**Hand-over after the visit: spinal surgery robot**

The customer is a start-up in spinal surgery. It needs a robot arm on a wheeled cart that drills guide wires into the vertebrae, and a separate wheeled trolley where the surgeon plans. The first units go straight to hospitals, and the customer expects to change covers and tool end after the first cases. Volume is 40 systems a year.

**At the patient**
- The patient lies face down and the wire enters from above.
- Wires are 2 mm thick and 250 mm long. They must go up to 60 mm past the guide with 120 N of thrust, within 1 mm of the planned line.
- The surgeon must see the entry point on the screens.
- The arm carries 5 kg at an ISO 9409-1-50-4-M6 flange and reaches 800 mm from its shoulder.
- Tables differ, so working height must adjust by 250 mm.
- If power fails, nothing may drop, and staff must be able to free the patient by hand. Both units need an emergency stop.

**In the theatre**
- The cart is at most 700 mm wide. Cart and trolley together weigh at most 300 kg.
- The cart must not tip on a 10° slope with the arm parked, and must stand firm on uneven floors while drilling.
- Supply is 230 V through an IEC C14 inlet. The cart's drives and controls are rated at 1,000 W.
- IEC 60601-1 applies. Covers take a 250 N push.
- Everything is wiped with disinfectant and meets saline and blood. Arm joints are to reach IP54. What touches the wire must come off for sterilising; the rest works under a drape.

**At the trolley**
- It holds a workstation computer (380 × 180 × 400 mm) and two 22-inch VESA 100 monitors.
- The worktop takes a 200 N lean at the middle of its front edge.

Our own shop mills, turns, welds and assembles. Nearby suppliers cover foundry work, sheet metal, plastics moulding and forming, printing, gears, springs, rubber, circuit boards and finishing.

# The design

**What the patient and the floor ask**

1. **Three load cases size the machine.**
   - The arm stretched out with 5 kg.
   - The wire pushing back with 120 N.
   - The cart on a 10° slope.

   The 1 mm target leaves little room for play anywhere between floor and wire.

2. **A carriage in the cart's head sets the height.** Longer links could cover the 250 mm instead. The payload alone would then add 5 × 9.81 × 0.25 = 12 N m to a shoulder that is already near its limit. The carriage travels 300 mm between buffers, or 294 mm between limit switches.

3. **Four floor jacks carry the cart while it drills.** Braked castors lose, because rubber tyres give and swivels creep.
   - Each jack has a 110 mm stroke and starts 105 mm up, so it lifts the cart 5 mm on a level floor. Each trims to its share on an uneven one, but a hollow under a foot takes its depth from those 5 mm.
   - The cart is estimated at 175 kg, with its centre of gravity 191 mm ahead of the rear axle. The front pair takes 1,717 × 396/590 = 1,150 N, against 1,500 N for each jack.
   - A 12 mm base plate with two 50 × 30 mm bars below it is about 17 times as stiff as the plate alone.

4. **The weight sits low and forward.** The 10 kg transformer and the 7.6 kg battery stand on the base plate, ahead of the rear axle. The arm is parked forward, as at work, at the price of a longer cart in corridors. Swung back, it would let the cart tip at atan(118/609) = 11°, barely over the 10° slope.

**Holding 5 kg at arm's length**

5. **Six joints in two sizes.** A wire needs five axes. The sixth swings cameras and drill clear of the patient. Links of 420 and 380 mm and a 95 mm wrist step give 895 mm of reach with the elbow straight.

6. **Strain wave reducers.** A planetary gear with 5 arcmin of play would let the hand move 895 × 0.00145 = 1.3 mm, which is over the target by itself.

| Axis | Needed | Available |
|---|---|---|
| Base | acceleration; with the wire leaning 30° sideways, 120 × sin 30° × 1.0 = 60 N m | 105 N m |
| Shoulder | about 106 N m at full stretch with 5 kg (estimate) | 1.5 × 100 × 0.7 = 105 N m; reducer 108 average, 157 peak |
| Elbow | 120 × 0.622 = 75 N m from thrust | 105 N m |
| Wrist 1 | 120 × 0.242 = 29 N m | 0.42 × 120 × 0.7 = 35 N m; reducer 54 peak |
| Wrist 2 | 120 × 0.147 = 18 N m | 35 N m |
| Wrist 3 | 1 N m from the spindle, plus the tool's weight when tilted | 35 N m |
| Lift | about 34 kg, 330 N | 2π × 1.27/0.005 × 0.9 = 1,430 N |
| Feed | 120 N | 2π × 0.06/0.002 × 0.8 = 150 N |

7. **Structure.** A crossed roller bearing round each reducer carries the link.
   - The upper tube is 86 mm across with a 3 mm wall. At 157 N m it sees about 10 MPa, or 30 MPa beside a pin hole.
   - Tubes are bonded, and clocked by three spring pins at each end while the glue is wet.
   - Two 25 mm rails with four blocks guide the lift.

8. **A spring-applied brake on every arm motor.** The large one holds 1.5 × 100 = 150 N m with the power off. There is no hand release, because it would drop the arm.

**Driving a thin wire straight**

9. **The drill has its own slide.** Feeding with the arm would move several joints during the cut. The slide travels 150 mm and takes the wire's tip 68 mm past the sleeve before the limit switch.

10. **Dowels line up drill and sleeve.** The bolted joints from carrier to drill and from slide to sleeve holder each have a dowel and a diamond pin. The rail and its block lie against machined walls. The sleeve is hardened 420 stainless, 7 mm across, with a 2.1 mm bore for the 2 mm wire.

11. **A load cell stands between carrier and drill.** It must trip the feed at 150 N, and the feed drive must be limited to 150 N too; the model still has 200 N and 220 N. The free wire bows at about 187 N, so a trip at 200 N would come too late. At the lower limit, even with the screw at 90% instead of 80%, the drive pushes 150 × 0.9/0.8 = 169 N, which is 169 × 0.242 = 41 N m at wrist 1, inside the reducer's 54. The drill's own weight, about 1.3 kg, adds 13 N on the way down: should the trip fail, the wire takes 182 N, only just short of bowing.

12. **Two cameras look down at 45° to the sleeve's tip.** Chuck, sleeve and sleeve holder are stainless and come off for sterilising. A thumb screw clamps the drape.

**Getting power out, and the patient free**

13. **48 V for arm, lift and tool; 24 V for the jacks.** A 21 A supply gives 1,008 W behind a medical isolating transformer. Two contactors in series cut arm, lift and tool. Two stop buttons on the cart and one on the trolley drop them, and the jacks stop too.

14. **Release without power.** Staff:
    - open the chuck
    - wind the drill up 30 mm with a hexagon key (15 turns of a 2 mm lead)
    - undo three thumb screws, slide the sleeve holder 10 mm down off its dowels and swing it aside
    - pull the jack release and roll the cart away.

15. **Arm cables run inside, tool leads outside.** The wrist's cable tube has an 8 mm bore, and the tool needs four 6 mm leads. They run in a 21 mm hose on the arm's far side. The price is range: the controller keeps the base within 90° to one side and 50° to the other, the shoulder within ±90° and the elbow within ±60° of the working pose, in which the elbow is bent by 97.5°. At least 37.5° of bend remains, so the reach in use is 758 + 95 = 853 mm.

**A trolley that can change**

16. **A welded cabinet of 1.5 mm steel carries hollow HDPE mouldings with 3 mm walls.** Rotational moulds suit 40 sets a year; injection tools of that size would be slow to alter. Two steel angles carry the worktop.

**Making**

- *Sand-cast A356, then milled:* joint housings (120 a year of each size), bracket, elbow. They need cores open to the outside and 2.5 mm fillets.
- *Turned:* output rings, shafts, cable tubes, collars, spindle, sleeve.
- *Milled 6061:* carriage, slide body, carrier, tool adapter.
- *Laser-cut, bent or sawn steel, welded:* chassis and cabinet. The base plate is tapped in a jig.
- *Vacuum-formed ABS:* side shells, nose, channel cover. These need draft and rounded edges.
- *Laser-cut and rolled aluminium:* head and rear covers.
- *Sintered PA12:* caps, handle, wheel discs, console. They need no tool, so they can change after the first cases.
- *Bought:* motors, reducers, brakes, encoders, rails, ball screws, jacks, wheels, chuck, load cell, cameras, monitors and their arm, power units.

**Assembly and service**

1. Weld the frame; fit jacks, wheels and castors.
2. Build the lift on its plate and bolt it to the front posts.
3. Fit the rear cover and electrical units, then the rear door, which serves the lower shelf.
4. Build each joint on the bench. Board, encoders and brake come off later without breaking a bond.
5. Join the arm from the base out, threading cables, and close the caps last.
6. Fit tool adapter, slide with drill, cameras and sleeve; dress the hose.
7. Fit channel cover, battery, head cover, shells, nose and skirts. The battery is changed with the nose off.
8. Build the trolley on its base. Calibrate arm, cameras and wire tip, and test every stop.

**Check against the brief**

| Target | Verdict |
|---|---|
| Wire 60 mm past the guide | Met: 68 mm |
| 120 N thrust | Met by feed and wrist. At first contact 128 mm of wire is free and bows at about 187 N, only just above the 169 + 13 = 182 N that the drive and the drill's weight push at most with the drive limited to 150 N. Trip and limit must first be lowered to that; then to be tested |
| Within 1 mm of the plan | Not shown: how far arm, slide and jacks give under 120 N must be worked out, then tested |
| Entry point on the screens | View under the drape to be tested |
| Reach 800 mm | Met: about 850 mm within the hose's limits |
| 5 kg at the flange | Estimate at 800 mm: 106 − 5 × 9.81 × 0.095 = 101 N m, and 104 at the 853 mm in use, against 105 steady: thin, to be tested, and the sum redone with the arm's parts weighed |
| Height 250 mm | Met: 294 mm |
| Nothing drops; release by hand | Brakes hold, with 150 N m against about 106 at the shoulder; release to be tested |
| Stops on both units | Met |
| Width 700 mm | Met: 544 mm over the wheels, about 610 mm with hose bowed and a castor swung out |
| 300 kg together | Met by estimate: 240 kg |
| 10° slope | Met by estimate: about atan(191/609) = 17° with the arm parked forward. 10° would still hold with the centre of gravity 191/tan 10° = 1,083 mm high instead of 609. To be tested |
| Firm on uneven floors | To be tested; the buyer must say how uneven its floors are, as the jacks have only 5 mm in hand |
| 230 V, 1,000 W | Met at the 48 V output; inlet draw to be measured |
| IEC 60601-1, IP54, 250 N push | Not met in the trolley's stability, see below. For IP54 the joints' caps need gaskets, which aren't in the model yet; the rest to be tested |
| Sterilising and drape | Parts come off; cleaning cycle to be tested. Arm and drill have bare aluminium in the model, which must be anodised against saline and disinfectant |
| Computer and VESA 100 monitors | Met: the cabinet is 537 × 327 × 516 mm inside, and the monitor arm takes 6 kg a side against 3.4 kg |
| 200 N lean | Bearers at about 103 MPa, against a yield of 235; moulded worktop to be tested |

One more weak spot: a side push at 1.5 m tips the trolley at 638 × 0.152/1.5 = 65 N with its castors swung inward, and at about 90 N with them straight. Its base must carry the castors wider apart, and the apron's feet and corner cones over them must follow. How far, and whether the base must grow longer too, has to be worked out from the push in IEC 60601-1, which comes from any side; it costs floor space in the theatre. The cart must be checked against the same push: on its wheels it tips backward at 1,717 × 0.191/1.5 = 219 N.

The wider trolley base, the feed's lower trip and drive limit, the caps' gaskets and the anodising are not yet in the model that follows. That holds up its release, because the first units go straight to hospitals.

design.py (build123d, millimetres) builds the pieces and their assembly, and ends with product, the parts list, where each made piece names the folder of its shop programs. Its other words: bodies: what moves as one, the first standing still; joins: how the copies of a body hold; joints: a tree, each at 0 in the pose drawn; stops: copies that meet at the end of a range; couples: gears, screws, belts and cables; cables: drawn only; order: each copy with the way it comes from, and how far; show: about six seconds of the product at work; beside: lies by the product; bends: pressed aside as the other moves; yearly: how many are made in a year; spec: the ratings, loads, sizes and flows of such a product; drives: what moves each axis; tools: tool points with their payload. Part 1 of 6:

FILE: design.py
"""Spinal surgery robot: a cart with a lift, a six-axis arm and a wire drill, and its planning trolley."""

import functools
import math
from types import SimpleNamespace as Sizes

from build123d import *


# ---- Cart covers. x runs forward from the rear axle, y across, z up from the floor.
BAND_Y, SEAM = 100, 0.5  # half width of the middle covers; gap between covers
TOWER_Y, BODY_Y = 122, 240  # half widths of head and body
HEAD_BACK, BODY_BACK, ROOF = -222, -272, 1412
FRONT_X, FRONT_Z, FRONT_LEAN = 222, 1250, 7  # a point on the leaning front, and its angle
BROW_X, BROW_Z, BROW_R, ROOF_R = 112, 1290, 110, 24
SHOULDER_X, SHOULDER_Z, SHOULDER_RISE = 238, 1028, 11  # the swept shoulder: its front corner, height over the axle, angle
SHOULDER_DRAFT, BACK_DRAFT, SHOULDER_R, TOWER_R, TOWER_DRAFT = 16, 8, 42, 18, 2
SHOULDER_FRONT_R, SHOULDER_BACK_R, CREASE_R = 95, 60, 12
SHELL_WALL, NOSE_WALL, CHANNEL_WALL, COVER_T, SKIRT_T = 3.5, 3.0, 3.0, 2, 4
NOSE_X, NOSE_Z, NOSE_SLOPE = 367, 325, 19  # top of the nose's seam, and the fall of its top
NOSE_TIP, NOSE_Y, NOSE_R, NOSE_DRAFT, NOSE_FOOT, NOSE_EDGE = 706, 239, 95, 3, 136, 24
NOSE_TOP_Y, NOSE_TOP_L, NOSE_TOP_R, NOSE_BEVEL = 176, 318, 50, 50
PAD_L, PAD_Y, PAD_TIP_Y, PAD_R, PAD_T = 298, 160, 140, 36, 2
RIB_X, RIB_Y, RIB_T, RIB_SCREWS = (430, 590), 90, 12, (460, 560)
CHANNEL_X, CHANNEL_Y, CHANNEL_KNEE, CHANNEL_END, CHANNEL_DRAFT = 185, 78, 790, 580, 4
SLOT_Y, SLOT_FOOT, SLOT_R = 34, 798, 11  # the lift's slot
SHUTTER_Y, SHUTTER_Z, SHUTTER_T, SHUTTER_SCREWS = 48, (-427, 98), 3, (40, 92)  # a shutter on the carriage closes the slot below the bracket
RUNNER_Y, RUNNER_Z, RUNNER_T, RUNNER_H, RUNNER_PITCH, RUNNER_GAP = 44, 778, 12, 30, 16, 0.5  # two runners back its edges at the slot's foot
ROLLER_D, ROLLER_Y, ROLLER_AT, ROLLER_SCREWS, ROLLER_T = 28, 52, (162, 1318), 20, 3  # and a roller cover closes it above
SILL_X, SILL_H = (178, 191), 8  # the safety edge on the slot's foot; the lowered bracket stays 28 above it
EDGE_LEAD = (62, 12)  # where the safety edge's lead passes the head cover
STAY_Y, STAY_Z, STAY_T, STAY_H = 96, 840, 8, 40
LINER_Z, LINER_T, STRUT_SCREWS = (362, 560), 8, (400, 460)  # the plate behind the channel cover's flat foot, and its two struts to the front posts
SKIRT_FOOT, SKIRT_STEP_X, SKIRT_STEP_Z, SKIRT_BACK_Z, SKIRT_FRONT_Z = 103, 540, 120, 242, 150
ARCH_Z, ARCH_R, ARCH_FRONT, SKIRT_KNEE = 142, 222, 224, 398
FENDER_R, FENDER_T = 172, 14
PANEL = [(-216, 1335, 3), (18, 1335, 36), (44, 1114, 36), (-216, 1070, 3)]
PANEL_SCREWS = [(-158, 1322), (-8, 1320), (19, 1132), (-158, 1092)]
LIGHT_X, LIGHT_Z, LIGHT_L, LIGHT_H = -63, 1384, 136, 14
HANDLE_Z, HANDLE_Y, HANDLE_OUT, HANDLE_DROP, HANDLE_SCREWS = 908, 165, 107, 22, (-55, 55)
HATCH_Y, HATCH_Z, HATCH_SCREWS_Y = 92, (235, 800), 82
HOOK_Z, HOOK_OUT, HOOK_L, HOOK_D, HOOK_PEG = (602, 318), 38, 58, 16, 9
INLET_Z, FAN_Z, FAN_PITCH, LINK_D, LINK_SOCKETS = 200, 730, 71.5, 12, (-50, -80)
BUTTON_HOLE, BACK_STOP, PARK_SWITCH, MAIN_SWITCH, SIDE_STOP = 22.5, (45, 1250), (45, 1130), (45, 1060), (110, 1345)  # on the head's back (y, z) and far side (x, z)
JACK_RELEASE, BOWDEN_WAY, BOWDEN_D, LARGE_BUSH = (54, 828), (-205, 54), 4, 24  # the jacks' hand release under the push handle (y, z), and its cables' bush in the lower shelf
INLET_CUT, INLET_T, INLET_DEPTH, INLET_SCREWS, EARTH_STUD = (47.5, 27.5), 3, 32, ((0, -20), (0, 20)), 50
BLOCK_L, BLOCK_W, BLOCK_H, BLOCK_HOLE = 40, 26, 20, 15  # blocks bonded inside the covers
SHELL_BLOCKS, SKIRT_BLOCKS, ROOF_BLOCKS = (-155, 200), (-190, 250, 470), (-110, 20)

# ---- Chassis and frame
BASE_Z, BASE_T, BASE_Y, BASE_BACK, BASE_TIP = 135, 12, 234, -266, 699
DECK = BASE_Z + BASE_T
WHEEL_D, WHEEL_W, WHEEL_Y, ARCH_GAP, DISC_D, HUB_D, HUB_HOLE = 240, 50, 240, 8, 206, 72, 64
AXLE_Z, AXLE_BLOCK = WHEEL_D / 2, (70, 40, 36)
CASTOR_D, CASTOR_W, CASTOR_TRAIL, CASTOR_AT = 100, 72, 30, (623, 200)
BEAM_X, BEAM_Y, BEAM_W, BEAM_H = (-200, 540), 55, 50, 30  # two bars under the base plate stiffen it, and keep the weight low and ahead of the axle
JACK_X, JACK_Y, JACK_FOOT, JACK_STROKE, JACK_D, JACK_SCREWS, JACK_TOP = (-205, 385), 172, 105, 110, 50, 28, 290  # four floor jacks take the cart off its wheels
JACK_MOTOR, JACK_FERRULE = 39, (66, 282)  # from a jack's axis toward the cart's middle: its motor, and the end of its release cable (x, z)
POST, POST_WALL, POST_X, POST_TOP, PLATE_T = 40, 3, (-190, 65), 1384, 6
HEAD_PLATE_Y = TOWER_Y - SHELL_WALL
POST_Y = HEAD_PLATE_Y - PLATE_T - POST / 2
SHELF_Z, SHELF_Y, SHELF_LIP = (500, 864), 190, 60
# Electric units: length, width, height, and where each stands
UNITS = {"Battery": ((186, 146, 114), (470, 0, DECK)), "Transformer": ((170, 170, 90), (215, 0, DECK)),
         "Motor supply": ((170, 105, 60), (-62, -128, SHELF_Z[0])), "Logic supply": ((130, 80, 40), (-62, 140, SHELF_Z[0])),
         "Lift drive": ((130, 45, 150), (-62, 60, SHELF_Z[0])), "Safety relay": ((80, 45, 85), (-62, -15, SHELF_Z[0])),
         "Contactor-1": ((50, 32, 60), (-110, -56, SHELF_Z[0])), "Contactor-2": ((50, 32, 60), (-25, -56, SHELF_Z[0])),
         "Fuse block": ((60, 26, 50), (-35, 22, SHELF_Z[0])), "Jack relay": ((40, 26, 50), (-125, 22, SHELF_Z[0])),
         "Controller": ((160, 140, 78), (-62, 0, SHELF_Z[1])), "Tool drive-1": ((54, 40, 36), (-122, 98, SHELF_Z[1])), "Tool drive-2": ((54, 40, 36), (-36, 98, SHELF_Z[1]))}
UNIT_FOOT, CABLE_WAY, ACCESS_D = 14, (POST_X[0] - 20, 0), 16
BASE_EARTHS, SHELF_EARTH, DOOR_EARTH, HEAD_EARTH = ((-215, -42), (-215, 42)), (-185, -48), (45, 275), (-48, 1040)  # earth screws on the frame (x, y) and studs in covers (y, z)
WASHER_T, TEETH_T, LUG_T, LUG_BARREL, LUG_H = 1.6, 0.7, 1, 14, 5

# ---- Lift
BRACKET_Z, STROKE, LEAD = 1202, 300, 5
LIFT_BACK, LIFT_T, LIFT_Y, LIFT_Z = POST_X[1] + POST / 2, 20, 114, (650, 1320)
LIFT_FACE, LIFT_BOLTS = LIFT_BACK + LIFT_T, (690, 960, 1290)
BIG_RAIL = Sizes(length=510, w=23, h=22, waist=17, screw=6, head=11, sink=9, pitch=60, count=9, height=40, gap=5.5, block_w=48, block_l=84, holes=35, deep=8)
RAIL_Y, RAIL_MID, BLOCK_PITCH = 62, 1050, 116
CARRIAGE_T, CARRIAGE_Y, CARRIAGE_H, NECK_Y, NECK_H, NECK_BOLTS = 20, 86, 200, 25, 134, (13, 55)
CARRIAGE_X, FLANGE_X = LIFT_FACE + BIG_RAIL.height, CHANNEL_X + 3
SCREW_X, NUT_BLOCK_H, NUT_BLOCK_Y, NUT_BLOCK_BOLTS = 128, 41, 35, (155, 28)
CARRIAGE_FOOT = BRACKET_Z - CARRIAGE_H / 2
NUT_Z, BUFFER_T = CARRIAGE_FOOT - NUT_BLOCK_H, 12
BIG_SCREW = Sizes(d=20, journal=15, end=12, fixed_l=40, end_l=20, free_l=14, nut_d=36, nut_l=41, flange_d=58, flange_t=10, flats=44, pcd=47, hole=6.6, angles=(45, 135, 225, 315), collar=0, key=4)
SCREW_FOOT, SCREW_TOP = NUT_Z - BIG_SCREW.flange_t - STROKE - BUFFER_T, CARRIAGE_FOOT + BUFFER_T
MOUNT_T, MOUNT_Y, SERVO_PCD, SERVO_PILOT, SUPPORT_PITCH = 16, 44, 70, 50, 50
MOTOR_Z = LIFT_Z[0] - MOUNT_T
SERVO_SHAFT, SERVO_KEY, KEY_L, COUPLING_Z = (14, 38), 5, 16, MOTOR_Z + 20  # parallel keys to DIN 6885
SWITCH_D, SWITCH_L = 12, 35
# The two looms that ride with the lift: diameter, the side of the clips' screws, y on the shelf, the foot of the hanging loop, x and y beside the carriage, z in it
ARM_RUN, TOOL_RUN = Sizes(d=7, hand=-1, shelf=148, foot=760, beside=(154, 106), z=-6.5), Sizes(d=15, hand=1, shelf=164, foot=790, beside=(134, 109), z=7)
CLIP_W, CLIP_T, CLIP_ARM, SHELF_CLIP_X, CARRIAGE_CLIP_Y = 10, 1.2, 8, 15, 55

# ---- Arm
BASE_X, SHOULDER_HEIGHT, ARM_OFFSET, FOREARM_Y, WRIST_STEP = 405, 1396, 135, 15, 95
UPPER_ARM, FOREARM, UPPER_ANGLE, FOREARM_ANGLE = 420, 380, 53, -44.5
BEND_R, BRACKET_BORE, FLANGE_D, FLANGE_T, GLAND_X, GLAND_PAD, GLAND_D = 80, 78, 136, 16, -140, 57, 40
ELBOW_D, ELBOW_BORE, ELBOW_NECK, ELBOW_NECK_D, ELBOW_SOCKET = 98, 76, 74, 78, 25
SLEEVE_W, SLEEVE_CORNER, HOSE_D, HOSE_DROP = 100, 22, 21, 76
STUB_D, STUB_H, STUB_R, STUB_L, STUB_TURN, STUB_BORE, STUB_SOCKET = 23, 86, 16, 34, 62, 17, 12  # the gland stands up, and turns a sharp corner toward the far side
CAP_SLANT, CAP_WALL, BOARD_T, BEARING_W, FLAT, SQUEEZE, CAST_R = 15.5, 2.5, 1.6, 7, 0.5, 0.3, 2.5
SLIP, BOND, EASY, TUBE_BOND, PRINT_GAP = 0.03, 0.05, 0.1, 0.3, 0.5  # play of pilots, bonded seats, spigots, seats of drawn tube, sintered pieces
PLATE_SCREWS, STANDOFFS, TOP_STANDOFF, LEAD_ANGLE, PLUG_ANGLE, BRAKE_ANGLE, HEAD_ANGLE = (30, 150, 270), (90, 210, 330), 8, 180, 60, 130, 300
BOARD_STANDOFF, BRAKE_H, ENCODER_HUB, BRAKE_PLUG, TUBE_PITCH, TUBE_RELIEF = 20, 11, 4.5, (4.5, 5.9, 8), 1, (2, 0.7)
RACE_W, CUP_WALL, CUP_GAP, DIAPHRAGM, CLAMP_RING = 8, 0.8, 1, 1.5, 5  # inside a reducer; the last two are heights over the cup's output face
PIN_D, PIN_PITCH, PIN_FIRST, ELBOW_PIN_ANGLE = 3, 8, 5.5, 270  # the rows of spring pins that clock the links' tubes
# A joint: z runs along its axis from the output toward the cap
LARGE = Sizes(name="Large", d=108, front=-54, out=-55, seat=-38, mouth=102, gear_d=82, gear_back=-16, ratio=100, flange_t=8, flange_pcd=92, flange_n=12, flange_m=4, flange_screw=16,
              cup_d=63.5, cup_l=32, teeth_w=10, boss_d=40, pilot_d=32,  # strain wave cup set, size 25
              out_d=76, out_pcd=57, out_n=12, out_m=5, out_screw=14, stator_d=70, stack=(-8, 14), winding=5, gap_d=51, rotor_bore=40, plate_z=22, plate_d=87, plate_pcd=79,
              shaft_d=30, bearing_d=42, washer=(35, 2), tail_d=28, shaft_bore=24, tube=(22, 16), brake_d=68, track_d=50, board_d=96, rear=40, top=70, cap_r=9,
              branch_d=104, spigot_d=96, spigot=(58, 73), pocket_d=70, floor=47.5, ring_t=7, radial_n=6, radial_m=5, radial_screw=16, link_d=86, link_wall=3, collar_d=108, collar_l=47, pin_l=14, pin_angle=90, far_pin_angle=270,
              notch=7, duct=((45, 36), (53, 26)), poles=8, core=1.6, plug=(20, 15.6, 7.4), inlet=20, outlet=34, pegs=(3, 2.35, 12.3), motor_plug=(7.4, 12.6, 17.5), motor_plug_at=39.5)
SMALL = Sizes(name="Small", d=74, front=-42, out=-43, seat=-25, mouth=69, gear_d=55, gear_back=-10, ratio=120, flange_t=10, flange_pcd=61, flange_n=8, flange_m=3, flange_screw=16,
              cup_d=43.2, cup_l=28, teeth_w=6.5, boss_d=27.2, pilot_d=20,  # strain wave cup set, size 17
              out_d=54, out_pcd=39, out_n=8, out_m=3, out_screw=10, stator_d=50, stack=(-5, 9), winding=4, gap_d=35, rotor_bore=26, plate_z=16, plate_d=64, plate_pcd=57,
              shaft_d=20, bearing_d=32, washer=(26.4, 1.6), tail_d=18, shaft_bore=15, tube=(14, 8), brake_d=50, track_d=38, board_d=65, rear=29, top=61, cap_r=5,
              branch_d=71, spigot_d=64, spigot=(38.5, 47), pocket_d=46, floor=30.5, ring_t=5, radial_n=4, radial_m=3, radial_screw=12, link_d=70, link_wall=3, collar_d=76, collar_l=40, pin_l=6, pin_angle=45, far_pin_angle=135,
              notch=5.5, duct=((30.8, 23), (35.5, 14)), poles=6, core=1.3, plug=(19.5, 8.4, 6.6), inlet=10.5, outlet=25.4, pegs=(1.7, 2.5, 8.9), motor_plug=(3.6, 8.4, 15.6), motor_plug_at=27.5)
for j in (LARGE, SMALL):
    j.socket, j.plate_top, j.link_seat = j.spigot[1] - j.spigot[0], j.plate_z + BEARING_W, j.spigot[1] + 5
    j.board_z = j.plate_top + 2 + BOARD_STANDOFF
    j.track_z, j.brake_top, j.rim_d = j.board_z - 3, j.plate_top + BRAKE_H, j.stator_d - 3
    j.pilot_z, j.cam_d, j.neck_d, j.tail_z = j.out + 4, j.shaft_d + 4, j.tube[0] - 2, j.track_z - 3
    j.cup_z, j.race_z, j.race_r = j.gear_back - j.cup_l, j.seat - j.flange_t, j.out_d / 2 - 1
    j.washer_z = j.cup_z + CLAMP_RING
    j.nose_z, j.encoder_z = j.washer_z + j.washer[1], j.tail_z - ENCODER_HUB
# Tool flange to ISO 9409-1-50-4-M6
TOOL_FLANGE_L, TOOL_FACE_D, TOOL_PCD, TOOL_RECESS, PILOT_H = 22, 63, 50, 31.5, 4

# ---- Drill. x runs forward from the flange's centre, z up from its face.
SLIDE_X, SLIDE_Y, SLIDE_Z, SLIDE_WALL, SLIDE_BACK, LID_T = (56, 97), 21, (-89, 328), 4, 6, 1.5
SLIDE_FLOOR, SLIDE_ENDS, LID_SCREWS, PLUG_Z = SLIDE_X[0] + SLIDE_BACK, (-81, 318), (-85, 323), (-55, 286)
FINE_RAIL = Sizes(length=200, w=12, h=8, waist=10, screw=3, head=6, sink=4.5, pitch=25, count=8, height=13, gap=3, block_w=27, block_l=45, holes=20, deep=3.5)
FINE_SCREW = Sizes(d=8, journal=6, end=4, fixed_l=24, end_l=9, free_l=8, nut_d=14, nut_l=12, flange_d=27, flange_t=4, flats=18, pcd=21, hole=3.4, angles=(60, 120, 240, 300), collar=4, key=0)
FEED, FEED_LEAD, FEED_X, FEED_RAIL_MID, FEED_BLOCK_Z = (-65, 85), 2, 84.5, 36, 25
CARRIER_Z, CARRIER_X, CARRIER_Y, CARRIER_NECK = (0, 49), 96, 15, (104, 5, 28)
RAIL_SEAT, GROOVE_ROOM, CARRIER_LIP, CARRIER_SINK, CELL_SCREWS, CELL_DOWELS = 1, 0.3, 2, 5, (10, 18), (3.5, 23.5)  # the near walls of two grooves, and dowels, line the drill up with the sleeve
FEED_BUFFER, FEED_SWITCH_D, FEED_SWITCH_L, HAND_WAY, HAND_KEY = (16, 11, 2), 5, 18, 6, 3
FEED_FOOT, FEED_TOP = CARRIER_Z[0] + FEED[0] - FEED_BUFFER[2], CARRIER_Z[1] + FINE_SCREW.flange_t + FINE_SCREW.collar + FEED[1] + FEED_BUFFER[2]
FEED_SWITCH_Z = (CARRIER_Z[0] + FEED[0] + 2, CARRIER_Z[1] + FEED[1] - 2)  # the carrier covers each 2 mm before the buffer
LID_SLOT_Y, LID_SLOT_Z, LIP_Y, LIP_T = 9, (FEED[0] - 5, CARRIER_NECK[2] + FEED[1] + 5), 18, 0.8
PLUG_X, GROOVE_W, GROOVE_DEEP, GROOVE_Z, TICK_X, TICK_W, TICK_DEEP, TICK_PITCH = 78.5, 3, 1, (-35, 265), (69, 74), 1, 0.3, 10  # on the slide's near side
CELL_Y, CELL_Z, CELL_POSTS, CELL_FRAME, CELL_LEAF, CELL_GAP, CELL_PLUG_X = 19, (-2, 110), (8, 7), (30, 78), 3, 0.3, 108
CELL_PLUG_D, CELL_PLUG_Z, CELL_BOOT_D, CELL_BOOT_Z = 13, (18, 52), 10, -15
FEED_MOTOR_Z, FEED_MOTOR_L, FEED_MOUNT_T, FEED_SUPPORT_PITCH = 198, 104, 8, 22
WIRE_X, WIRE_D, WIRE_Z, GUIDE_D, GUIDE_TIP, GUIDE_TAPER, GUIDE_COLLAR = 147, 2, (-227, 23), 7, 3.2, 55, (10, 3)
GUIDE_BORE, GUIDE_RELIEF, GUIDE_MOUTH = 2.1, (3, 35), 5
DRILL_W, DRILL_Z, DRILL_WEB, DRILL_PCD, DRILL_PAD, DRILL_CORNER = 42, (44, 166), (74, 80), 22, (15, (86, 102)), 15.5
DRILL_ROOM, SPINDLE_BEARING_W, SPINDLE_BEARING_Z, SEAL_D, SEAL_W, SEAL_WALL = (32, 29, 33), 9, 49, 28, 7, 1  # bores for bearing, spindle and motor, and the shaft seal
DRILL_PLATE_T, DRILL_COVER_T, DRILL_COVER_SCREWS, CHUCK_FLUTES = 4, 1, (12, (58, 158)), 10
SET_SCREW_Z, CHUCK_Z, FOOT_T, FOOT_TIP, KNOB_X, SLEEVE_Z, HOLDER_WINDOW = 65, (2, 32), 8, 134, (103, 124), (-222, -126), (141.5, (-117, -103))
SHANK_D, SHANK_L, CHUCK_SCREW_Z, SPINDLE_NOSE_D, SPINDLE_NECK_D, DRILL_MOTOR_L, ENCODER_CASE = 8, 12, 35.5, 18, 15, 122, (34, 88)
DOWEL_D, DOWEL_SLIP, DOWEL_L, FOOT_DOWELS, HOLDER_DOWELS = 3, 3.03, 12, (67, 91), (97, 130.5)
ADAPTER_T, ADAPTER_Y, ADAPTER_LEG, ADAPTER_SCREWS, DRAPE_KNOB = 12, 25, 11, (12, (-32, -44)), (50.5, -23)
CAMERA_AT, CAMERA_TILT, CAMERA_Y, CAMERA_T, CAMERA_SCREWS, CAMERA_SEAT = (32, -68), 45, 21, 6, (-54, -32), (-3, 8)
SOCKET_X, SOCKET_Y, SOCKET_Z, SOCKET_D, BUSH_D, OUTLET_X = 38, 22, 304, 15, 10, 70.5

# ---- Trolley. x runs toward its back, y across.
TROLLEY_AT, TROLLEY_TURN = (2020, 2060), 32
CABINET_X, CABINET_Y, CABINET_T, CABINET_R, BOX_TOP, COLUMN_X, TABLE_Z = (-255, 285), 165, 1.5, 36, 665, 40, (826, 872)
TABLE_X, TABLE_Y, GRIP_X, GRIP_Y, TRAY_X, TRAY_Y, TRAY_DEPTH = (-440, 100), 225, (-412, -386), 90, (-360, -63), 203, 6
# Worktop, sweeps and apron are hollow rotational mouldings; one band runs from the worktop's rim down each side into the apron's legs
ROTO_WALL, RIM_R, EDGE_R, BLEND_R = 3, 12, 6, 8
SWEEP = [(TABLE_X[1] + SEAM, TABLE_Z[1]), (218, TABLE_Z[1], 108), (218, 680, 108), (-250, 453, 290), (-250, 60)]
BAND_T, LEG_Y, LEG_TOP, KICK_TOP, FOOT_X, FOOT_Y, FOOT_Z = TABLE_Z[1] - TABLE_Z[0], 185, 390, 362, (-320, -95), (146, 212), (126, 180)
SWEEP_FACE = [(LEG_Y, 430, 600), (TABLE_Y, 790, 500)]  # where its outer face bends (y, z, radius)
SWEEP_SCREWS, APRON_SCREWS = [(195, 756), (0, 600), (-162, 511)], (90, (210, 320))
RIVET_HOLE, RIVET_HEAD, RIVET_L, RIVET_THREAD = 9, (13, 1.5), 13.5, 7  # blind rivet nuts M6 in the mouldings, which stand off the steel by their heads
TROLLEY_CASTORS, CONE_D, CONE_H, CONE_AT = ((-275, 182), (305, 185)), 150, 162, 10
EAR_X, EAR_Y, CONE_SCREWS = (-292, -135), (168, 196), ((-6, 32), (32, -6))  # the base's ears for the front castors, and the cones' screws from the cabinet's corner
CABINET_BAR, CABINET_SCREWS = (470, 25, 8), (-150, 35, 220)  # a flange along the foot of each side, bolted to the base
BEARER_X, BEARER_W, BEARER_T, BEARER_GAUGE, BEARER_SCREWS, BEARER_GROOVE = (-340, 200), 25, 3, 17, (-300, -140, 0), (9, 23)  # two angles carry the worktop
TROLLEY_INLET_Z, TROLLEY_EARTHS, ARM_PLATE_L, ARM_PLATE_T = 200, ((225, 42), (225, -25)), 160, 4
WINDOW_Y, WINDOW_Z, DOOR_LAP, CABINET_EARTH, TROLLEY_STOP = 95, (256, 662), 18, (-60, 300), (110, 908)  # the cabinet's service door, and the stop on the console's far side
CONSOLE_X, CONSOLE_H, ARM_X, MONITOR, MONITOR_AT, VESA = (-55, 60), 73, 170, (510, 320, 40), (-210, 1430), 100
ARM_FOOT, ARM_POST_Y, ARM_HUB, ARM_LINK_W, ARM_ELBOW_Y, ARM_RISES = (68, 84, 16), 19, (36, 64), 32, 205, (240, 234)  # the monitor arm
ARM_PIN, ARM_GAP, PAN_X, KNUCKLE, TILT_AT, TILT_PIN, VESA_PLATE = (20, 26), 0.3, -140, (20, 30), (-182, 1450), 10, (116, 4)  # its pivots and heads
VENTS, COMPUTER = (10, 320, 14, 9), ((380, 180, 400), (0, 0, DECK))

UP, DOWN = (Align.CENTER, Align.CENTER, Align.MIN), (Align.CENTER, Align.CENTER, Align.MAX)
CUT, COMMON = Mode.SUBTRACT, Mode.INTERSECT
CLEAR = {2: 2.4, 3: 3.4, 4: 4.5, 5: 5.5, 6: 6.6, 8: 9, 10: 11}
HEAD = {2: 3.8, 3: 5.5, 4: 7, 5: 8.5, 6: 10, 8: 13, 10: 16, 16: 24}
KEY = {2: 1.5, 3: 2.5, 4: 3, 5: 4, 6: 5, 8: 6, 10: 8, 16: 14}
PITCH = {2: 0.4, 3: 0.5, 4: 0.7, 5: 0.8, 6: 1, 8: 1.25, 10: 1.5, 12: 1.75, 16: 2}
THUMB = {5: (11.5, 4), 6: (15, 5)}  # height and rim of a thumb screw's head, DIN 464


# ---- Sketching
def sin(degrees):
    return math.sin(math.radians(degrees))


def cos(degrees):
    return math.cos(math.radians(degrees))


def tan(degrees):
    return math.tan(math.radians(degrees))


def polar(radius, angle):
    return radius * cos(angle), radius * sin(angle)


def circle_of(pcd, count, first=0):
    return [polar(pcd / 2, first + 360 * k / count) for k in range(count)]


def grid(a, b):
    return [(u, v) for u in a for v in b]


def both(size, middle=0):
    return middle - size, middle + size


def level(z, way=1):
    """A level plane whose x is x; it looks up, or down."""
    return Plane((0, 0, z), x_dir=(1, 0, 0), z_dir=(0, 0, way))


def side(y, way=-1):
    """A plane at y whose y is z; looking toward -y its x is x."""
    return Plane((0, y, 0), x_dir=(-way, 0, 0), z_dir=(0, way, 0))


def across(x, way=1):
    """A plane at x whose y is z; looking toward +x its x is y."""
    return Plane((x, 0, 0), x_dir=(0, way, 0), z_dir=(way, 0, 0))


def path(corners, closed=False):
    """Lines through (x, y) corners; a third number rounds a corner, or chamfers it if negative."""
    points, runs = [Vector(c[0], c[1]) for c in corners], []
    for k, (corner, here) in enumerate(zip(corners, points)):
        radius = corner[2] if len(corner) > 2 else 0
        if not radius:
            runs.append([here])
            continue
        a, b = (points[k - 1] - here).normalized(), (points[(k + 1) % len(points)] - here).normalized()
        half = math.acos(a.dot(b)) / 2
        reach = radius / math.tan(half)
        runs.append([here - a * radius, here - b * radius] if radius < 0 else [here + a * reach, here + (a + b).normalized() * (radius / math.sin(half) - radius), here + b * reach])
    edges = []
    for run, after in zip(runs, runs[1:] + (runs[:1] if closed else [None])):
        edges += [Edge.make_three_point_arc(*run)] if len(run) == 3 else [Edge.make_line(*run)] if len(run) == 2 else []
        edges += [Edge.make_line(run[-1], after[0])] if after and (after[0] - run[-1]).length > 1e-6 else []
    return Wire(edges)


def outline(corners, plane=Plane.XY):
    """A sketch inside those corners."""
    area = sum(a[0] * b[1] - a[1] * b[0] for a, b in zip(corners, corners[1:] + corners[:1]))
    return plane * Face(path(corners if area > 0 else corners[::-1], True))


def rectangle(x, y, radius=0):
    return [(x[0], y[0], radius), (x[1], y[0], radius), (x[1], y[1], radius), (x[0], y[1], radius)]


def mirrored(half):
    """Corners on the +y side, and the same on the -y side."""
    return half + [(c[0], -c[1], *c[2:]) for c in half[::-1]]


def inset(corners, by, wall=None, closed=True):
    """The corners with each side moved to its left, by one distance or by one for each; the radii follow by wall."""
    count, out = len(corners), []
    by = list(by) if isinstance(by, (list, tuple)) else [by] * count
    ways = [(Vector(*corners[(k + 1) % count][:2]) - Vector(*c[:2])).normalized() for k, c in enumerate(corners)]
    for k, corner in enumerate(corners):
        a, b, da, db = ways[k - 1], ways[k], by[k - 1], by[k]
        if not closed and k in (0, count - 1):
            way = b if k == 0 else a
            out.append((corner[0] - way.Y * db, corner[1] + way.X * db))
            continue
        turn = a.X * b.Y - a.Y * b.X
        radius = corner[2] - math.copysign(1, turn) * (db if wall is None else wall) if len(corner) > 2 and corner[2] else 0
        out.append((corner[0] + (da * b.X - db * a.X) / turn, corner[1] + (da * b.Y - db * a.Y) / turn, radius))
    return out


def strip(corners, thickness, plane=Plane.XY):
    """The section of a bent sheet that lies to the left of a line through the corners."""
    return outline(list(corners) + inset(corners, thickness, closed=False)[::-1], plane)


# ---- Features, used inside a BuildPart
def turned(profile, mode=Mode.ADD):
    """Revolves (radius, z) corners about z."""
    revolve(outline(profile, Plane.XZ), Axis.Z, mode=mode)


def ring(outer, inner, z0, z1, edge=0, mode=Mode.ADD):
    turned([(inner / 2, z0, -edge * bool(inner)), (outer / 2, z0, -edge), (outer / 2, z1, -edge), (inner / 2, z1, -edge * bool(inner))], mode)


def block(x, y, z, radius=0, mode=Mode.ADD):
    extrude(outline(rectangle(x, y, radius), level(z[0])), z[1] - z[0], mode=mode)


def bosses(plane, points, d, height, mode=Mode.ADD):
    with Locations(*[plane * Pos(*p) for p in points]):
        Cylinder(d / 2, height, align=UP, mode=mode)


def holes(plane, points, d, depth, bore=None, sink=None):
    """Holes into the face on that plane, with a counterbore (diameter, depth) or a countersink's diameter."""
    with Locations(*[plane * Pos(*p) for p in points]):
        Cylinder(d / 2, depth, align=DOWN, mode=CUT)
        if bore:
            Cylinder(bore[0] / 2, bore[1], align=DOWN, mode=CUT)
        if sink:
            Cone(d / 2, sink / 2, (sink - d) / 2, align=DOWN, mode=CUT)


def radial(j, d, z, frame=Plane.XY):
    """The places of a joint's radial screws on a diameter d, each looking outward."""
    return [frame * Rot(0, 0, 180 / j.radial_n + 360 * k / j.radial_n) * Pos(d / 2, 0, z) * Rot(0, 90, 0) for k in range(j.radial_n)]


# ---- The cart's skin
def front_at(z):
    return FRONT_X + (FRONT_Z - z) * tan(FRONT_LEAN)


def shoulder_at(x):
    return SHOULDER_Z + x * tan(SHOULDER_RISE)


NOSE_TOP = Plane((NOSE_X, 0, NOSE_Z), x_dir=(cos(NOSE_SLOPE), 0, -sin(NOSE_SLOPE)), z_dir=(sin(NOSE_SLOPE), 0, cos(NOSE_SLOPE)))
NOSE_SEAM = Plane(NOSE_TOP.origin, z_dir=NOSE_TOP.x_dir)
TOWER = [(HEAD_BACK, 0), (front_at(0), 0), (front_at(BROW_Z), BROW_Z, BROW_R), (BROW_X, ROOF, BROW_R), (HEAD_BACK, ROOF, ROOF_R)]
BULGE = [(BODY_BACK, 0), (front_at(0) - 3, 0), (SHOULDER_X, shoulder_at(SHOULDER_X), SHOULDER_FRONT_R), (BODY_BACK, shoulder_at(BODY_BACK), SHOULDER_BACK_R)]


def on_both(edge, *bodies):
    return all(body.shells()[0].distance_to(edge @ 0.5) < 0.01 for body in bodies)


def drafted(corners, drafts, half_width, edge, wall):
    """A side outline drawn out toward -y with draft, and its edge rounded; wall gives the room inside it."""
    sections = [outline(inset(corners, [(y - BAND_Y) * tan(d) + wall / cos(d) for d in drafts], wall), side(-y)) for y in (BAND_Y - 30, half_width - wall)]
    with BuildPart() as part:
        loft(sections, ruled=True)
        fillet([e for e in part.faces().sort_by(Axis.Y)[0].edges() if e.center().Z > 100], edge - wall)
    return part.part


@functools.cache
def nose_body(wall=0.0, draft=0):
    """The sloping nose, run back into the tower; where a side shell carries it on, its top has draft."""
    plan = [(120, -NOSE_Y), (NOSE_TIP, -NOSE_Y, NOSE_R), (NOSE_TIP, NOSE_Y, NOSE_R), (120, NOSE_Y)]
    top = [(-320, -NOSE_TOP_Y), (NOSE_TOP_L, -NOSE_TOP_Y, NOSE_TOP_R), (NOSE_TOP_L, NOSE_TOP_Y, NOSE_TOP_R), (-320, NOSE_TOP_Y)]
    with BuildPart() as crown:
        loft([outline(inset(top, wall / cos(NOSE_BEVEL) - depth * tan(NOSE_BEVEL)), NOSE_TOP.offset(-depth)) for depth in (340, wall - 10)], ruled=True)
        split(bisect_by=Plane(NOSE_TOP.location * Pos(0, -BAND_Y, -wall) * Rot(draft, 0, 0)), keep=Keep.BOTTOM)
        fillet(crown.faces().sort_by(Axis(NOSE_TOP.origin, NOSE_TOP.z_dir))[-1].edges(), NOSE_EDGE - wall)
    with BuildPart() as part:
        loft([outline(inset(plan, wall + (z - NOSE_FOOT) * tan(NOSE_DRAFT)), Plane.XY.offset(z)) for z in (NOSE_FOOT - 20, 440)], ruled=True)
        walls = part.part
        add(crown.part, mode=COMMON)
        crease = [e for e in part.edges() if e.center().X > 150 and on_both(e, walls, crown.part)]
        fillet(crease, NOSE_EDGE - wall)
    return part.part


@functools.cache
def side_body(wall=0.0):
    """Head, swept shoulder and foot of the right side shell as one solid."""
    tower, bulge = drafted(TOWER, [0] + 4 * [TOWER_DRAFT], TOWER_Y, TOWER_R, wall), drafted(BULGE, [0, SHOULDER_DRAFT, SHOULDER_DRAFT, BACK_DRAFT], BODY_Y, SHOULDER_R, wall)
    with BuildPart() as part:
        add([tower, bulge])
        fillet([e for e in part.edges() if e.center().Y < 29 - BAND_Y and e.center().Z > 10 and on_both(e, tower, bulge)], CREASE_R + wall)
        add(nose_body(wall, 1))
    return part.part


def channel_body(wall=0.0):
    """The tower's front with its recess, which runs out in a ramp."""
    knee = NOSE_Z + (NOSE_X - front_at(NOSE_Z)) * tan(NOSE_SLOPE)
    face = [(140, 280), (NOSE_X + 30, 280), (NOSE_X + 30, NOSE_Z - 30 * tan(NOSE_SLOPE)), (front_at(knee), knee, 36), (front_at(1240), 1240), (140, 1240)]
    run = (front_at(CHANNEL_END) - CHANNEL_X) * 1.3
    recess = [(CHANNEL_X, CHANNEL_KNEE, 80), (CHANNEL_X + run, CHANNEL_KNEE - (CHANNEL_KNEE - CHANNEL_END) * 1.3), (CHANNEL_X + run, 1300), (CHANNEL_X, 1300)]
    half = CHANNEL_Y + wall
    with BuildPart() as scoop:
        extrude(outline(inset(recess, -wall), side(0)), 2 * CHANNEL_Y, both=True)
        extrude(outline([(CHANNEL_X + u, s * (half + u * tan(CHANNEL_DRAFT))) for u, s in ((-20, -1), (200, -1), (200, 1), (-20, 1))]), 1400, mode=COMMON)
        fillet([e for e in scoop.edges() if abs(e.center().Y) > CHANNEL_Y / 2 and e.center().X < CHANNEL_X + run - 1 and e.center().Z < 1299], 12 + wall)
    with BuildPart() as part:
        extrude(outline(inset(face, [-wall, -wall, wall, wall, -wall, -wall], wall), side(0)), BAND_Y + 20 + wall, both=True)
        add(scoop.part, mode=CUT)
        fillet([e for e in part.edges() if abs(e.center().Y) < BAND_Y and CHANNEL_END - 30 < e.center().Z < 1230 and abs(front_at(e.center().Z) - wall / cos(FRONT_LEAN) - e.center().X) < 0.5], 10 - wall)
    return part.part


WHEEL_OPENING = WHEEL_D + 3 * ARCH_GAP
SLOT = outline(rectangle(both(SLOT_Y), (SLOT_FOOT, BRACKET_Z + 20), SLOT_R), across(CHANNEL_X - 10))


def seam_at(z):
    return NOSE_X + (z - NOSE_Z) * tan(NOSE_SLOPE)


@functools.cache
def make_right_shell():
    with BuildPart() as part:
        add(side_body())
        split(bisect_by=side(-BAND_Y - SEAM), keep=Keep.TOP)
        split(bisect_by=level(DECK + 1), keep=Keep.TOP)
        add(side_body(SHELL_WALL), mode=CUT)
        extrude(outline([(seam_at(z) - SEAM, z) for z in (NOSE_Z + 15, 100)] + [(800, 100), (800, NOSE_Z + 15)], side(0)), 300, mode=CUT)
        holes(side(-BODY_Y - 1), [(0, AXLE_Z)], WHEEL_OPENING, 20)
        holes(side(-TOWER_Y), PANEL_SCREWS, CLEAR[5], 10)
        holes(side(-TOWER_Y), [(LIGHT_X, LIGHT_Z)], CLEAR[5], 10)
    return part.part


def make_left_shell():
    with BuildPart() as part:
        add(mirror(make_right_shell(), Plane.XZ, mode=Mode.PRIVATE))
        holes(side(TOWER_Y, 1), [(-SIDE_STOP[0], SIDE_STOP[1])], BUTTON_HOLE, 10)
    return part.part


def make_nose():
    with BuildPart() as part:
        add(nose_body())
        add(nose_body(NOSE_WALL), mode=CUT)
        split(bisect_by=level(NOSE_FOOT), keep=Keep.TOP)
        split(bisect_by=NOSE_SEAM.offset(SEAM), keep=Keep.TOP)
    return part.part


def make_nose_pad():
    with BuildPart() as part:
        extrude(outline(mirrored([(2, PAD_Y, 3), (PAD_L, PAD_TIP_Y, PAD_R)])), PAD_T)
    return part.part


def make_nose_rib():
    top = [(x, NOSE_Z - (x - NOSE_X) * tan(NOSE_SLOPE) - NOSE_WALL / cos(NOSE_SLOPE)) for x in RIB_X[::-1]]
    with BuildPart() as part:
        extrude(outline([(x, DECK) for x in RIB_X] + top, side(0)), RIB_T / 2, both=True)
        holes(level(DECK, -1), grid(RIB_SCREWS, [0]), 6, 22)
    return part.part


def make_channel_cover():
    with BuildPart() as part:
        add(channel_body())
        add(channel_body(CHANNEL_WALL), mode=CUT)
        block((150, NOSE_X - 2), both(BAND_Y), (290, BRACKET_Z - SEAM), mode=COMMON)
        extrude(SLOT, 20, mode=CUT)
    return part.part


def make_channel_stay():
    front = [(front_at(z) - CHANNEL_WALL / cos(FRONT_LEAN), z) for z in both(STAY_H / 2, STAY_Z)]
    with BuildPart() as part:
        extrude(outline([(LIFT_FACE, STAY_Z - STAY_H / 2), *front, (LIFT_FACE, STAY_Z + STAY_H / 2)], side(0)), STAY_T / 2, both=True)
        holes(across(LIFT_FACE, -1), [(0, STAY_Z)], 4, 19)
    return part.part


LINER_FACE = [(front_at(z) - CHANNEL_WALL / cos(FRONT_LEAN), z) for z in LINER_Z]
LINER = Plane((LINER_FACE[0][0], 0, LINER_Z[0]), x_dir=(0, 1, 0), z_dir=(cos(FRONT_LEAN), 0, sin(FRONT_LEAN)))


def make_channel_liner():
    """Bonded behind the cover where a shoe or a knee meets it; it spreads 250 N to the struts."""
    with BuildPart() as part:
        block(both(POST_Y + RIB_T / 2), (0, math.dist(*LINER_FACE)), (-LINER_T, 0), 4)
    return part.part


def make_channel_strut():
    low, high = STRUT_SCREWS[0] - 15, STRUT_SCREWS[1] + 15
    with BuildPart() as part:
        extrude(outline([(LIFT_BACK, low), *inset(LINER_FACE, LINER_T, closed=False), (LIFT_BACK, high)], side(0)), RIB_T / 2, both=True)
        holes(across(LIFT_BACK, -1), grid([0], STRUT_SCREWS), 6, 20)
    return part.part


def make_sill_edge():
    # On the slot's foot: it stops the lift's way down before a hand is caught under the bracket
    with BuildPart() as part:
        extrude(outline(rectangle(both(SLOT_Y), (SLOT_FOOT, BRACKET_Z), SLOT_R), across(SILL_X[0])), SILL_X[1] - SILL_X[0])
        split(bisect_by=level(SLOT_FOOT + SILL_H), keep=Keep.BOTTOM)
    return part.part


HEAD_COVER = [(front_at(BRACKET_Z + SEAM), BRACKET_Z + SEAM), *TOWER[2:], (HEAD_BACK, shoulder_at(HEAD_BACK) + 2)]
NOTCH = Plane((front_at(BRACKET_Z), 0, BRACKET_Z), x_dir=(0, 1, 0), z_dir=(cos(FRONT_LEAN), 0, sin(FRONT_LEAN)))
HEAD_STUD = across(HEAD_BACK, -1).shift_origin((HEAD_BACK, *HEAD_EARTH))
DOOR_STUD = across(BODY_BACK - COVER_T, -1).shift_origin((BODY_BACK - COVER_T, *DOOR_EARTH))
REAR_COVER = [(HEAD_BACK + 10, shoulder_at(HEAD_BACK + 10)), BULGE[3], (BODY_BACK, DECK - 20)]


def make_head_cover():
    with BuildPart() as part:
        extrude(strip(HEAD_COVER, COVER_T, side(0)), BAND_Y, both=True)
        holes(NOTCH.offset(1), [(0, 0)], LARGE.d + 6, 8)
        holes(NOTCH.offset(1), [EDGE_LEAD], 5.5, 8)
        holes(HEAD_STUD, [(0, 0)], CLEAR[6], COVER_T)
        holes(across(HEAD_BACK, -1), [(-y, z) for y, z in (BACK_STOP, PARK_SWITCH, MAIN_SWITCH)], BUTTON_HOLE, COVER_T)
    return part.part


def make_safety_edge():
    # Over the bracket: it stops the lift before a finger is caught under the head cover
    with BuildPart() as part:
        turned([(LARGE.d / 2 + 2, 0), (FLANGE_D / 2, 0), (FLANGE_D / 2, 2), (LARGE.d / 2 + 2, 8, 2)])
        split(bisect_by=side(1, 1), keep=Keep.TOP)
        bosses(level(-3), [EDGE_LEAD], 5, 3)
    return part.part


HATCH_SCREWS = grid(both(HATCH_SCREWS_Y), (HATCH_Z[0] + 12, SHELF_Z[0] + SHELF_LIP / 2, HATCH_Z[1] - 12))
HATCH_NUTS = HATCH_SCREWS[0::3] + HATCH_SCREWS[2::3]


def inlet_holes(face, depth):
    # Cut-out and screw holes of a mains inlet, and the holes of the earth stud and the two link sockets beside it
    extrude(outline(rectangle(*(both(size / 2) for size in INLET_CUT), 1), face), -depth, mode=CUT)
    holes(face, INLET_SCREWS, CLEAR[3], depth)
    holes(face, [(EARTH_STUD, 0)], CLEAR[6], depth)
    holes(face, grid(LINK_SOCKETS, [0]), LINK_D + 0.2, depth)


CART_INLET = across(BODY_BACK, -1).shift_origin((BODY_BACK, 0, INLET_Z))


def make_rear_cover():
    face = across(BODY_BACK, -1)
    with BuildPart() as part:
        extrude(strip(REAR_COVER, COVER_T, side(0)), BAND_Y, both=True)
        for z in ((HATCH_Z[0] + 24, SHELF_Z[0] - 10), (SHELF_Z[0] + SHELF_LIP + 10, HATCH_Z[1] - 24)):
            extrude(outline(rectangle(both(HATCH_SCREWS_Y - 12), z, 10), face), -COVER_T, mode=CUT)
        inlet_holes(CART_INLET, COVER_T)
        holes(face, HATCH_NUTS, 5.4, COVER_T)
        holes(face, HATCH_SCREWS[1::3], CLEAR[4], COVER_T)
        holes(face, grid(HANDLE_SCREWS, [HANDLE_Z]), CLEAR[8], COVER_T)
        holes(face, [(-JACK_RELEASE[0], JACK_RELEASE[1])], BUTTON_HOLE, COVER_T)
    return part.part


FAN_SCREWS = grid(both(FAN_PITCH / 2), both(FAN_PITCH / 2, FAN_Z))


def vent_slots(face, z, depth):
    for k in range(-3, 4):
        extrude(outline(rectangle(both(28), both(2.5, z + 9 * k), 2), face), -depth, mode=CUT)


def make_rear_door():
    face = across(BODY_BACK - COVER_T, -1)
    with BuildPart() as part:
        extrude(outline(rectangle(both(HATCH_Y), HATCH_Z, 10), face), -COVER_T)
        holes(face, HATCH_SCREWS + FAN_SCREWS, CLEAR[4], COVER_T)
        holes(DOOR_STUD, [(0, 0)], CLEAR[6], COVER_T)
        holes(face, grid([0], HOOK_Z), CLEAR[5], COVER_T)
        holes(face, grid([0], (HOOK_Z[0] + HOOK_PEG, HOOK_Z[1] - HOOK_PEG)), CLEAR[4], COVER_T)
        for z in (FAN_Z, SHELF_Z[0] - 70):
            vent_slots(face, z, COVER_T)
    return part.part


def make_cord_hook():
    with BuildPart() as part:
        sweep(Face(Wire.make_circle(HOOK_D / 2)), Plane.XZ * path([(0, 0), (0, HOOK_OUT, 22), (HOOK_L, HOOK_OUT)]))
        fillet(part.faces().sort_by(Axis.X)[-1].edges(), 5)
        ring(HOOK_D + 8, 0, 0, 4)
        bosses(level(0, -1), [(HOOK_PEG, 0)], 4, COVER_T)  # against turning
        holes(level(0, -1), [(0, 0)], 6, 13)
    return part.part


def make_push_handle():
    taper = [(0, -23), (0, 23), (-HANDLE_OUT, 13 - HANDLE_DROP, 10), (-HANDLE_OUT, -13 - HANDLE_DROP, 10)]
    with BuildPart() as part:
        extrude(outline(taper, side(0)), HANDLE_Y + 1, both=True)
        extrude(outline(mirrored([(0, HANDLE_Y), (-HANDLE_OUT - 1, HANDLE_Y, 60)])), 60, both=True, mode=COMMON)
        block((-HANDLE_OUT + 28, -24), both(HANDLE_Y - 28), both(60), 24, CUT)
        holes(across(0), grid(HANDLE_SCREWS, [0]), 9, 21)
    return part.part


SKIRT_Y = BODY_Y + 0.3
SKIRT = [(BODY_BACK - COVER_T - 0.5, -BAND_Y), (BODY_BACK - COVER_T - 0.5 + (SKIRT_Y - BAND_Y) * tan(BACK_DRAFT), -SKIRT_Y, SHOULDER_R), (NOSE_TIP + 1, -SKIRT_Y, NOSE_R), (NOSE_TIP + 1, -SEAM / 2)]


@functools.cache
def make_right_skirt():
    arch = [math.sqrt(ARCH_R**2 - (z - ARCH_Z) ** 2) for z in (SKIRT_BACK_Z, ARCH_FRONT)]
    edge = [(-300, SKIRT_FOOT), (SKIRT_STEP_X, SKIRT_FOOT), (SKIRT_STEP_X + 10, SKIRT_STEP_Z), (750, SKIRT_STEP_Z), (750, SKIRT_FRONT_Z), (SKIRT_KNEE, SKIRT_FRONT_Z, 120), (arch[1], ARCH_FRONT), (-arch[0], SKIRT_BACK_Z), (-300, SKIRT_BACK_Z)]
    with BuildPart() as view:
        extrude(outline(edge, side(0)), 300)
        bosses(side(0), [(0, ARCH_Z)], 2 * ARCH_R, 300)
        split(bisect_by=level(SKIRT_FOOT), keep=Keep.TOP)
        holes(side(-300), [(0, AXLE_Z)], WHEEL_D + 2 * ARCH_GAP, 300)
    with BuildPart() as part:
        extrude(strip(SKIRT, -SKIRT_T), 400)
        add(view.part, mode=COMMON)
    return part.part


def make_left_skirt():
    with BuildPart() as part:
        add(mirror(make_right_skirt(), Plane.XZ, mode=Mode.PRIVATE))
    return part.part


def make_wheel_arch():
    inner = WHEEL_D / 2 + ARCH_GAP
    with BuildPart() as part:
        turned([(inner, 0), (FENDER_R, 0), (FENDER_R, 1.5), (inner + 14, FENDER_T, 14), (inner, FENDER_T, 3)])
        split(bisect_by=side(SKIRT_FOOT - AXLE_Z, 1), keep=Keep.TOP)
    return part.part


def make_head_panel():
    with BuildPart() as part:
        extrude(outline(PANEL, side(0)), COVER_T / 2, both=True)
        holes(side(-COVER_T), PANEL_SCREWS, CLEAR[5], 2 * COVER_T)
    return part.part

def cover_block(hole):
    """Its face y = 0 is bonded to a cover; its face z = 0 sits on the frame."""
    with BuildPart() as part:
        block(both(BLOCK_L / 2), (0, BLOCK_W), (0, BLOCK_H))
        holes(level(BLOCK_H), [(0, BLOCK_HOLE)], hole, BLOCK_H)
    return part.part


def make_shell_block():
    return cover_block(6)


def make_skirt_block():
    return cover_block(CLEAR[6])


# ---- Chassis and frame
def unit_screws(size, at=(0, 0, 0)):
    return grid(both(size[0] / 2 + UNIT_FOOT / 2, at[0]), both(size[1] / 2 - 10, at[1]) if size[1] > 120 else [at[1]])


def unit_holes(z):
    return [p for size, at in UNITS.values() if at[2] == z for p in unit_screws(size, at)]


REAR_BLOCKS = grid([BODY_BACK + COVER_T + BLOCK_HOLE], both(60))
SHELL_SCREWS = grid(SHELL_BLOCKS, both(BODY_Y - SHELL_WALL - BLOCK_HOLE))
SKIRT_SCREWS = grid(SKIRT_BLOCKS, both(SKIRT_Y - BLOCK_HOLE))
JACKS, JACK_HOLES = grid(JACK_X, both(JACK_Y)), grid(both(JACK_SCREWS), both(JACK_SCREWS))
WELL_X, WELL_Y = WHEEL_D / 2 + 12, WHEEL_Y - WHEEL_W / 2 - 5


def make_base_plate():
    half = [(BASE_BACK, BAND_Y), (BASE_BACK + 20, BASE_Y, 40), (-WELL_X, BASE_Y, 3), (-WELL_X, WELL_Y, 8), (WELL_X, WELL_Y, 8), (WELL_X, BASE_Y, 3), (BASE_TIP, BASE_Y, NOSE_R - 6)]
    with BuildPart() as part:
        extrude(outline(mirrored(half), level(BASE_Z)), BASE_T)
        holes(level(DECK), grid([CASTOR_AT[0]], both(CASTOR_AT[1])), 12, BASE_T)
        holes(level(DECK), SKIRT_SCREWS + unit_holes(DECK) + list(BASE_EARTHS), 6, BASE_T)
        holes(level(DECK), SHELL_SCREWS + REAR_BLOCKS + grid(RIB_SCREWS, both(RIB_Y)), CLEAR[6], BASE_T)
        holes(level(DECK), grid(POST_X, both(POST_Y)), 14, BASE_T)  # vents of the posts
        holes(level(DECK), JACKS, JACK_D + 1, BASE_T)
        holes(level(DECK), [(x + u, y + v) for x, y in JACKS for u, v in JACK_HOLES], 6, BASE_T)
    return part.part


def make_chassis_beam():
    with BuildPart() as part:
        block(BEAM_X, both(BEAM_W / 2), (BASE_Z - BEAM_H, BASE_Z))
    return part.part


# A floor jack, drawn raised; its motor stands beside it toward +x. Each runs down alone until its foot bears 100 N, all four then lift the cart 5 mm,
# and each trims to its share of the weight, so that none is slack on an uneven floor. A pull on its cable uncouples the gear, and the ram springs back.
JACK_GUIDE, JACK_PISTON = JACK_FOOT + 47, 10


def make_floor_jack():
    top = JACK_GUIDE + JACK_STROKE + JACK_PISTON
    with BuildPart() as part:
        turned([(0, JACK_FOOT + 13), (JACK_D / 2, JACK_FOOT + 13, -1), (JACK_D / 2, DECK), (20, DECK), (20, JACK_TOP - 16), (0, JACK_TOP - 16)])
        block(both(JACK_SCREWS + 6), both(JACK_SCREWS + 6), (DECK, DECK + 6), 6)
        block((-20, JACK_MOTOR + 19), both(20), (JACK_TOP - 16, JACK_TOP), 19)
        bosses(level(JACK_TOP - 16, -1), [(JACK_MOTOR, 0)], 36, 80)
        bosses(across(JACK_FERRULE[0], -1), [(0, JACK_FERRULE[1])], 8, 12)
        turned([(0, JACK_FOOT), (14.03, JACK_FOOT), (14.03, JACK_GUIDE), (17.05, JACK_GUIDE), (17.05, top), (0, top)], CUT)
        holes(level(DECK + 6), JACK_HOLES, CLEAR[6], 6)
    return part.part


def make_jack_ram():
    top = JACK_GUIDE + JACK_STROKE + JACK_PISTON
    with BuildPart() as part:
        turned([(0, JACK_FOOT), (JACK_D / 2 - 1, JACK_FOOT, 2), (JACK_D / 2 - 1, JACK_FOOT + 10, 2), (14, JACK_FOOT + 10), (14, top - JACK_PISTON), (17, top - JACK_PISTON), (17, top), (0, top)])
    return part.part


def make_axle_block():
    length, width, height = AXLE_BLOCK
    with BuildPart() as part:
        block(both(length / 2), (0, width), (BASE_Z - height, BASE_Z))
        holes(side(0), [(0, AXLE_Z)], 16, width)
    return part.part


def post(bolts, passages):
    """Bolts clamp its front wall alone, and are reached through the back wall."""
    with BuildPart() as part:
        block(both(POST / 2), both(POST / 2), (DECK, POST_TOP), 2 * POST_WALL)
        block(both(POST / 2 - POST_WALL), both(POST / 2 - POST_WALL), (DECK, POST_TOP), POST_WALL, CUT)
        for z, m in bolts:
            holes(across(-POST / 2, -1), [(0, z)], CLEAR[m], POST, bore=(ACCESS_D, POST / 2))
        for z in passages:
            holes(across(POST / 2), [(0, z)], ACCESS_D, POST)
    return part.part


def make_rear_post():
    return post([], [])


def make_front_post():
    return post(grid(LIFT_BOLTS, [8]) + grid(STRUT_SCREWS, [6]), [STAY_Z])


SHELF_BACK, SHELF_FRONT = BODY_BACK + COVER_T, POST_X[1] - POST / 2
SHELF = [(SHELF_BACK, SHELF_LIP), (SHELF_BACK, -PLATE_T, 2.5 * PLATE_T), (SHELF_FRONT, -PLATE_T)]


def clip_screw(run):
    """From a clipped cable to its screw."""
    return run.hand * (run.d / 2 + CLIP_ARM)


def cable_clip(d):
    """The cable runs along y above x = 0; the screw stands at +x."""
    middle = [(0, d / 2 + CLIP_T)]
    with BuildPart() as part:
        bosses(side(CLIP_W / 2), middle, d + 2 * CLIP_T, CLIP_W)
        block((0, d / 2 + CLIP_ARM + CLIP_W / 2), both(CLIP_W / 2), (0, 2 * CLIP_T))
        holes(side(-CLIP_W / 2), middle, d, CLIP_W)
        holes(level(2 * CLIP_T), [(d / 2 + CLIP_ARM, 0)], 4.4, 2 * CLIP_T)
    return part.part


def shelf(z, lip_holes, clipped=(), earths=(), bowden_ways=()):
    face = across(SHELF_BACK, -1)
    with BuildPart() as part:
        extrude(strip(SHELF, PLATE_T, side(0)), SHELF_Y, both=True)
        extrude(outline(mirrored([(SHELF_BACK - 1, BAND_Y - 4), (SHELF_BACK + 26, BAND_Y - 4), (SHELF_BACK + 60, SHELF_Y, 10), (SHELF_FRONT, SHELF_Y, 10)])), 100, both=True, mode=COMMON)
        for y in both(POST_Y):
            block(both(POST / 2 + 0.2, POST_X[0]), both(POST / 2 + 0.2, y), both(10), 2, CUT)
        holes(level(0), [*unit_holes(z), *earths], 6, PLATE_T)
        holes(level(0), [CABLE_WAY], 50, PLATE_T)
        for at in bowden_ways:
            holes(level(0), [at], LARGE_BUSH, PLATE_T)
        for run in clipped:
            holes(level(0), [(SHELF_CLIP_X, run.shelf + clip_screw(run))], 4, PLATE_T)
        for points, d in lip_holes:
            holes(face, points, d, PLATE_T)
    return part.part


def make_lower_shelf():
    return shelf(SHELF_Z[0], [(grid(both(HATCH_SCREWS_Y), [SHELF_LIP / 2]), 4)], bowden_ways=[BOWDEN_WAY])


def make_upper_shelf():
    return shelf(SHELF_Z[1], [(grid(HANDLE_SCREWS, [HANDLE_Z - SHELF_Z[1]]), CLEAR[8])], (ARM_RUN, TOOL_RUN), [SHELF_EARTH])


def make_top_plate():
    with BuildPart() as part:
        block((POST_X[0] - 12, POST_X[1] + 10), both(POST_Y + 6), (POST_TOP, POST_TOP + PLATE_T), 8)
        holes(level(POST_TOP + PLATE_T), grid(ROOF_BLOCKS, [0]), CLEAR[6], PLATE_T)
    return part.part


def make_head_plate():
    with BuildPart() as part:
        extrude(outline(rectangle((POST_X[0] - 4, POST_X[1] + 4), (1075, 1340), 8), side(0)), PLATE_T / 2, both=True)
        extrude(outline(rectangle((-135, -10), (1135, 1295), 20), side(0)), PLATE_T, both=True, mode=CUT)
        holes(side(-PLATE_T), PANEL_SCREWS, 5, 2 * PLATE_T)
    return part.part


# ---- Wheels; z is the axle, and looks outward
def make_wheel_tyre():
    with BuildPart() as part:
        turned([(DISC_D / 2 + 1, -WHEEL_W / 2), (WHEEL_D / 2, -WHEEL_W / 2, 12), (WHEEL_D / 2, WHEEL_W / 2, 12), (DISC_D / 2 + 1, WHEEL_W / 2)])
    return part.part


def make_wheel_centre():
    rim, half = DISC_D / 2 + 1, WHEEL_W / 2
    with BuildPart() as part:
        turned([(12.6, -half), (28, -half), (28, -4, 4), (rim - 7, -4, 4), (rim - 7, -half), (rim, -half), (rim, half), (rim - 7, half), (rim - 7, 4, 4), (28, 4, 4), (28, 10), (12.6, 10)])
    return part.part


def make_wheel_bush():
    with BuildPart() as part:
        ring(25, 16.5, WELL_Y - WHEEL_Y, 11)
    return part.part
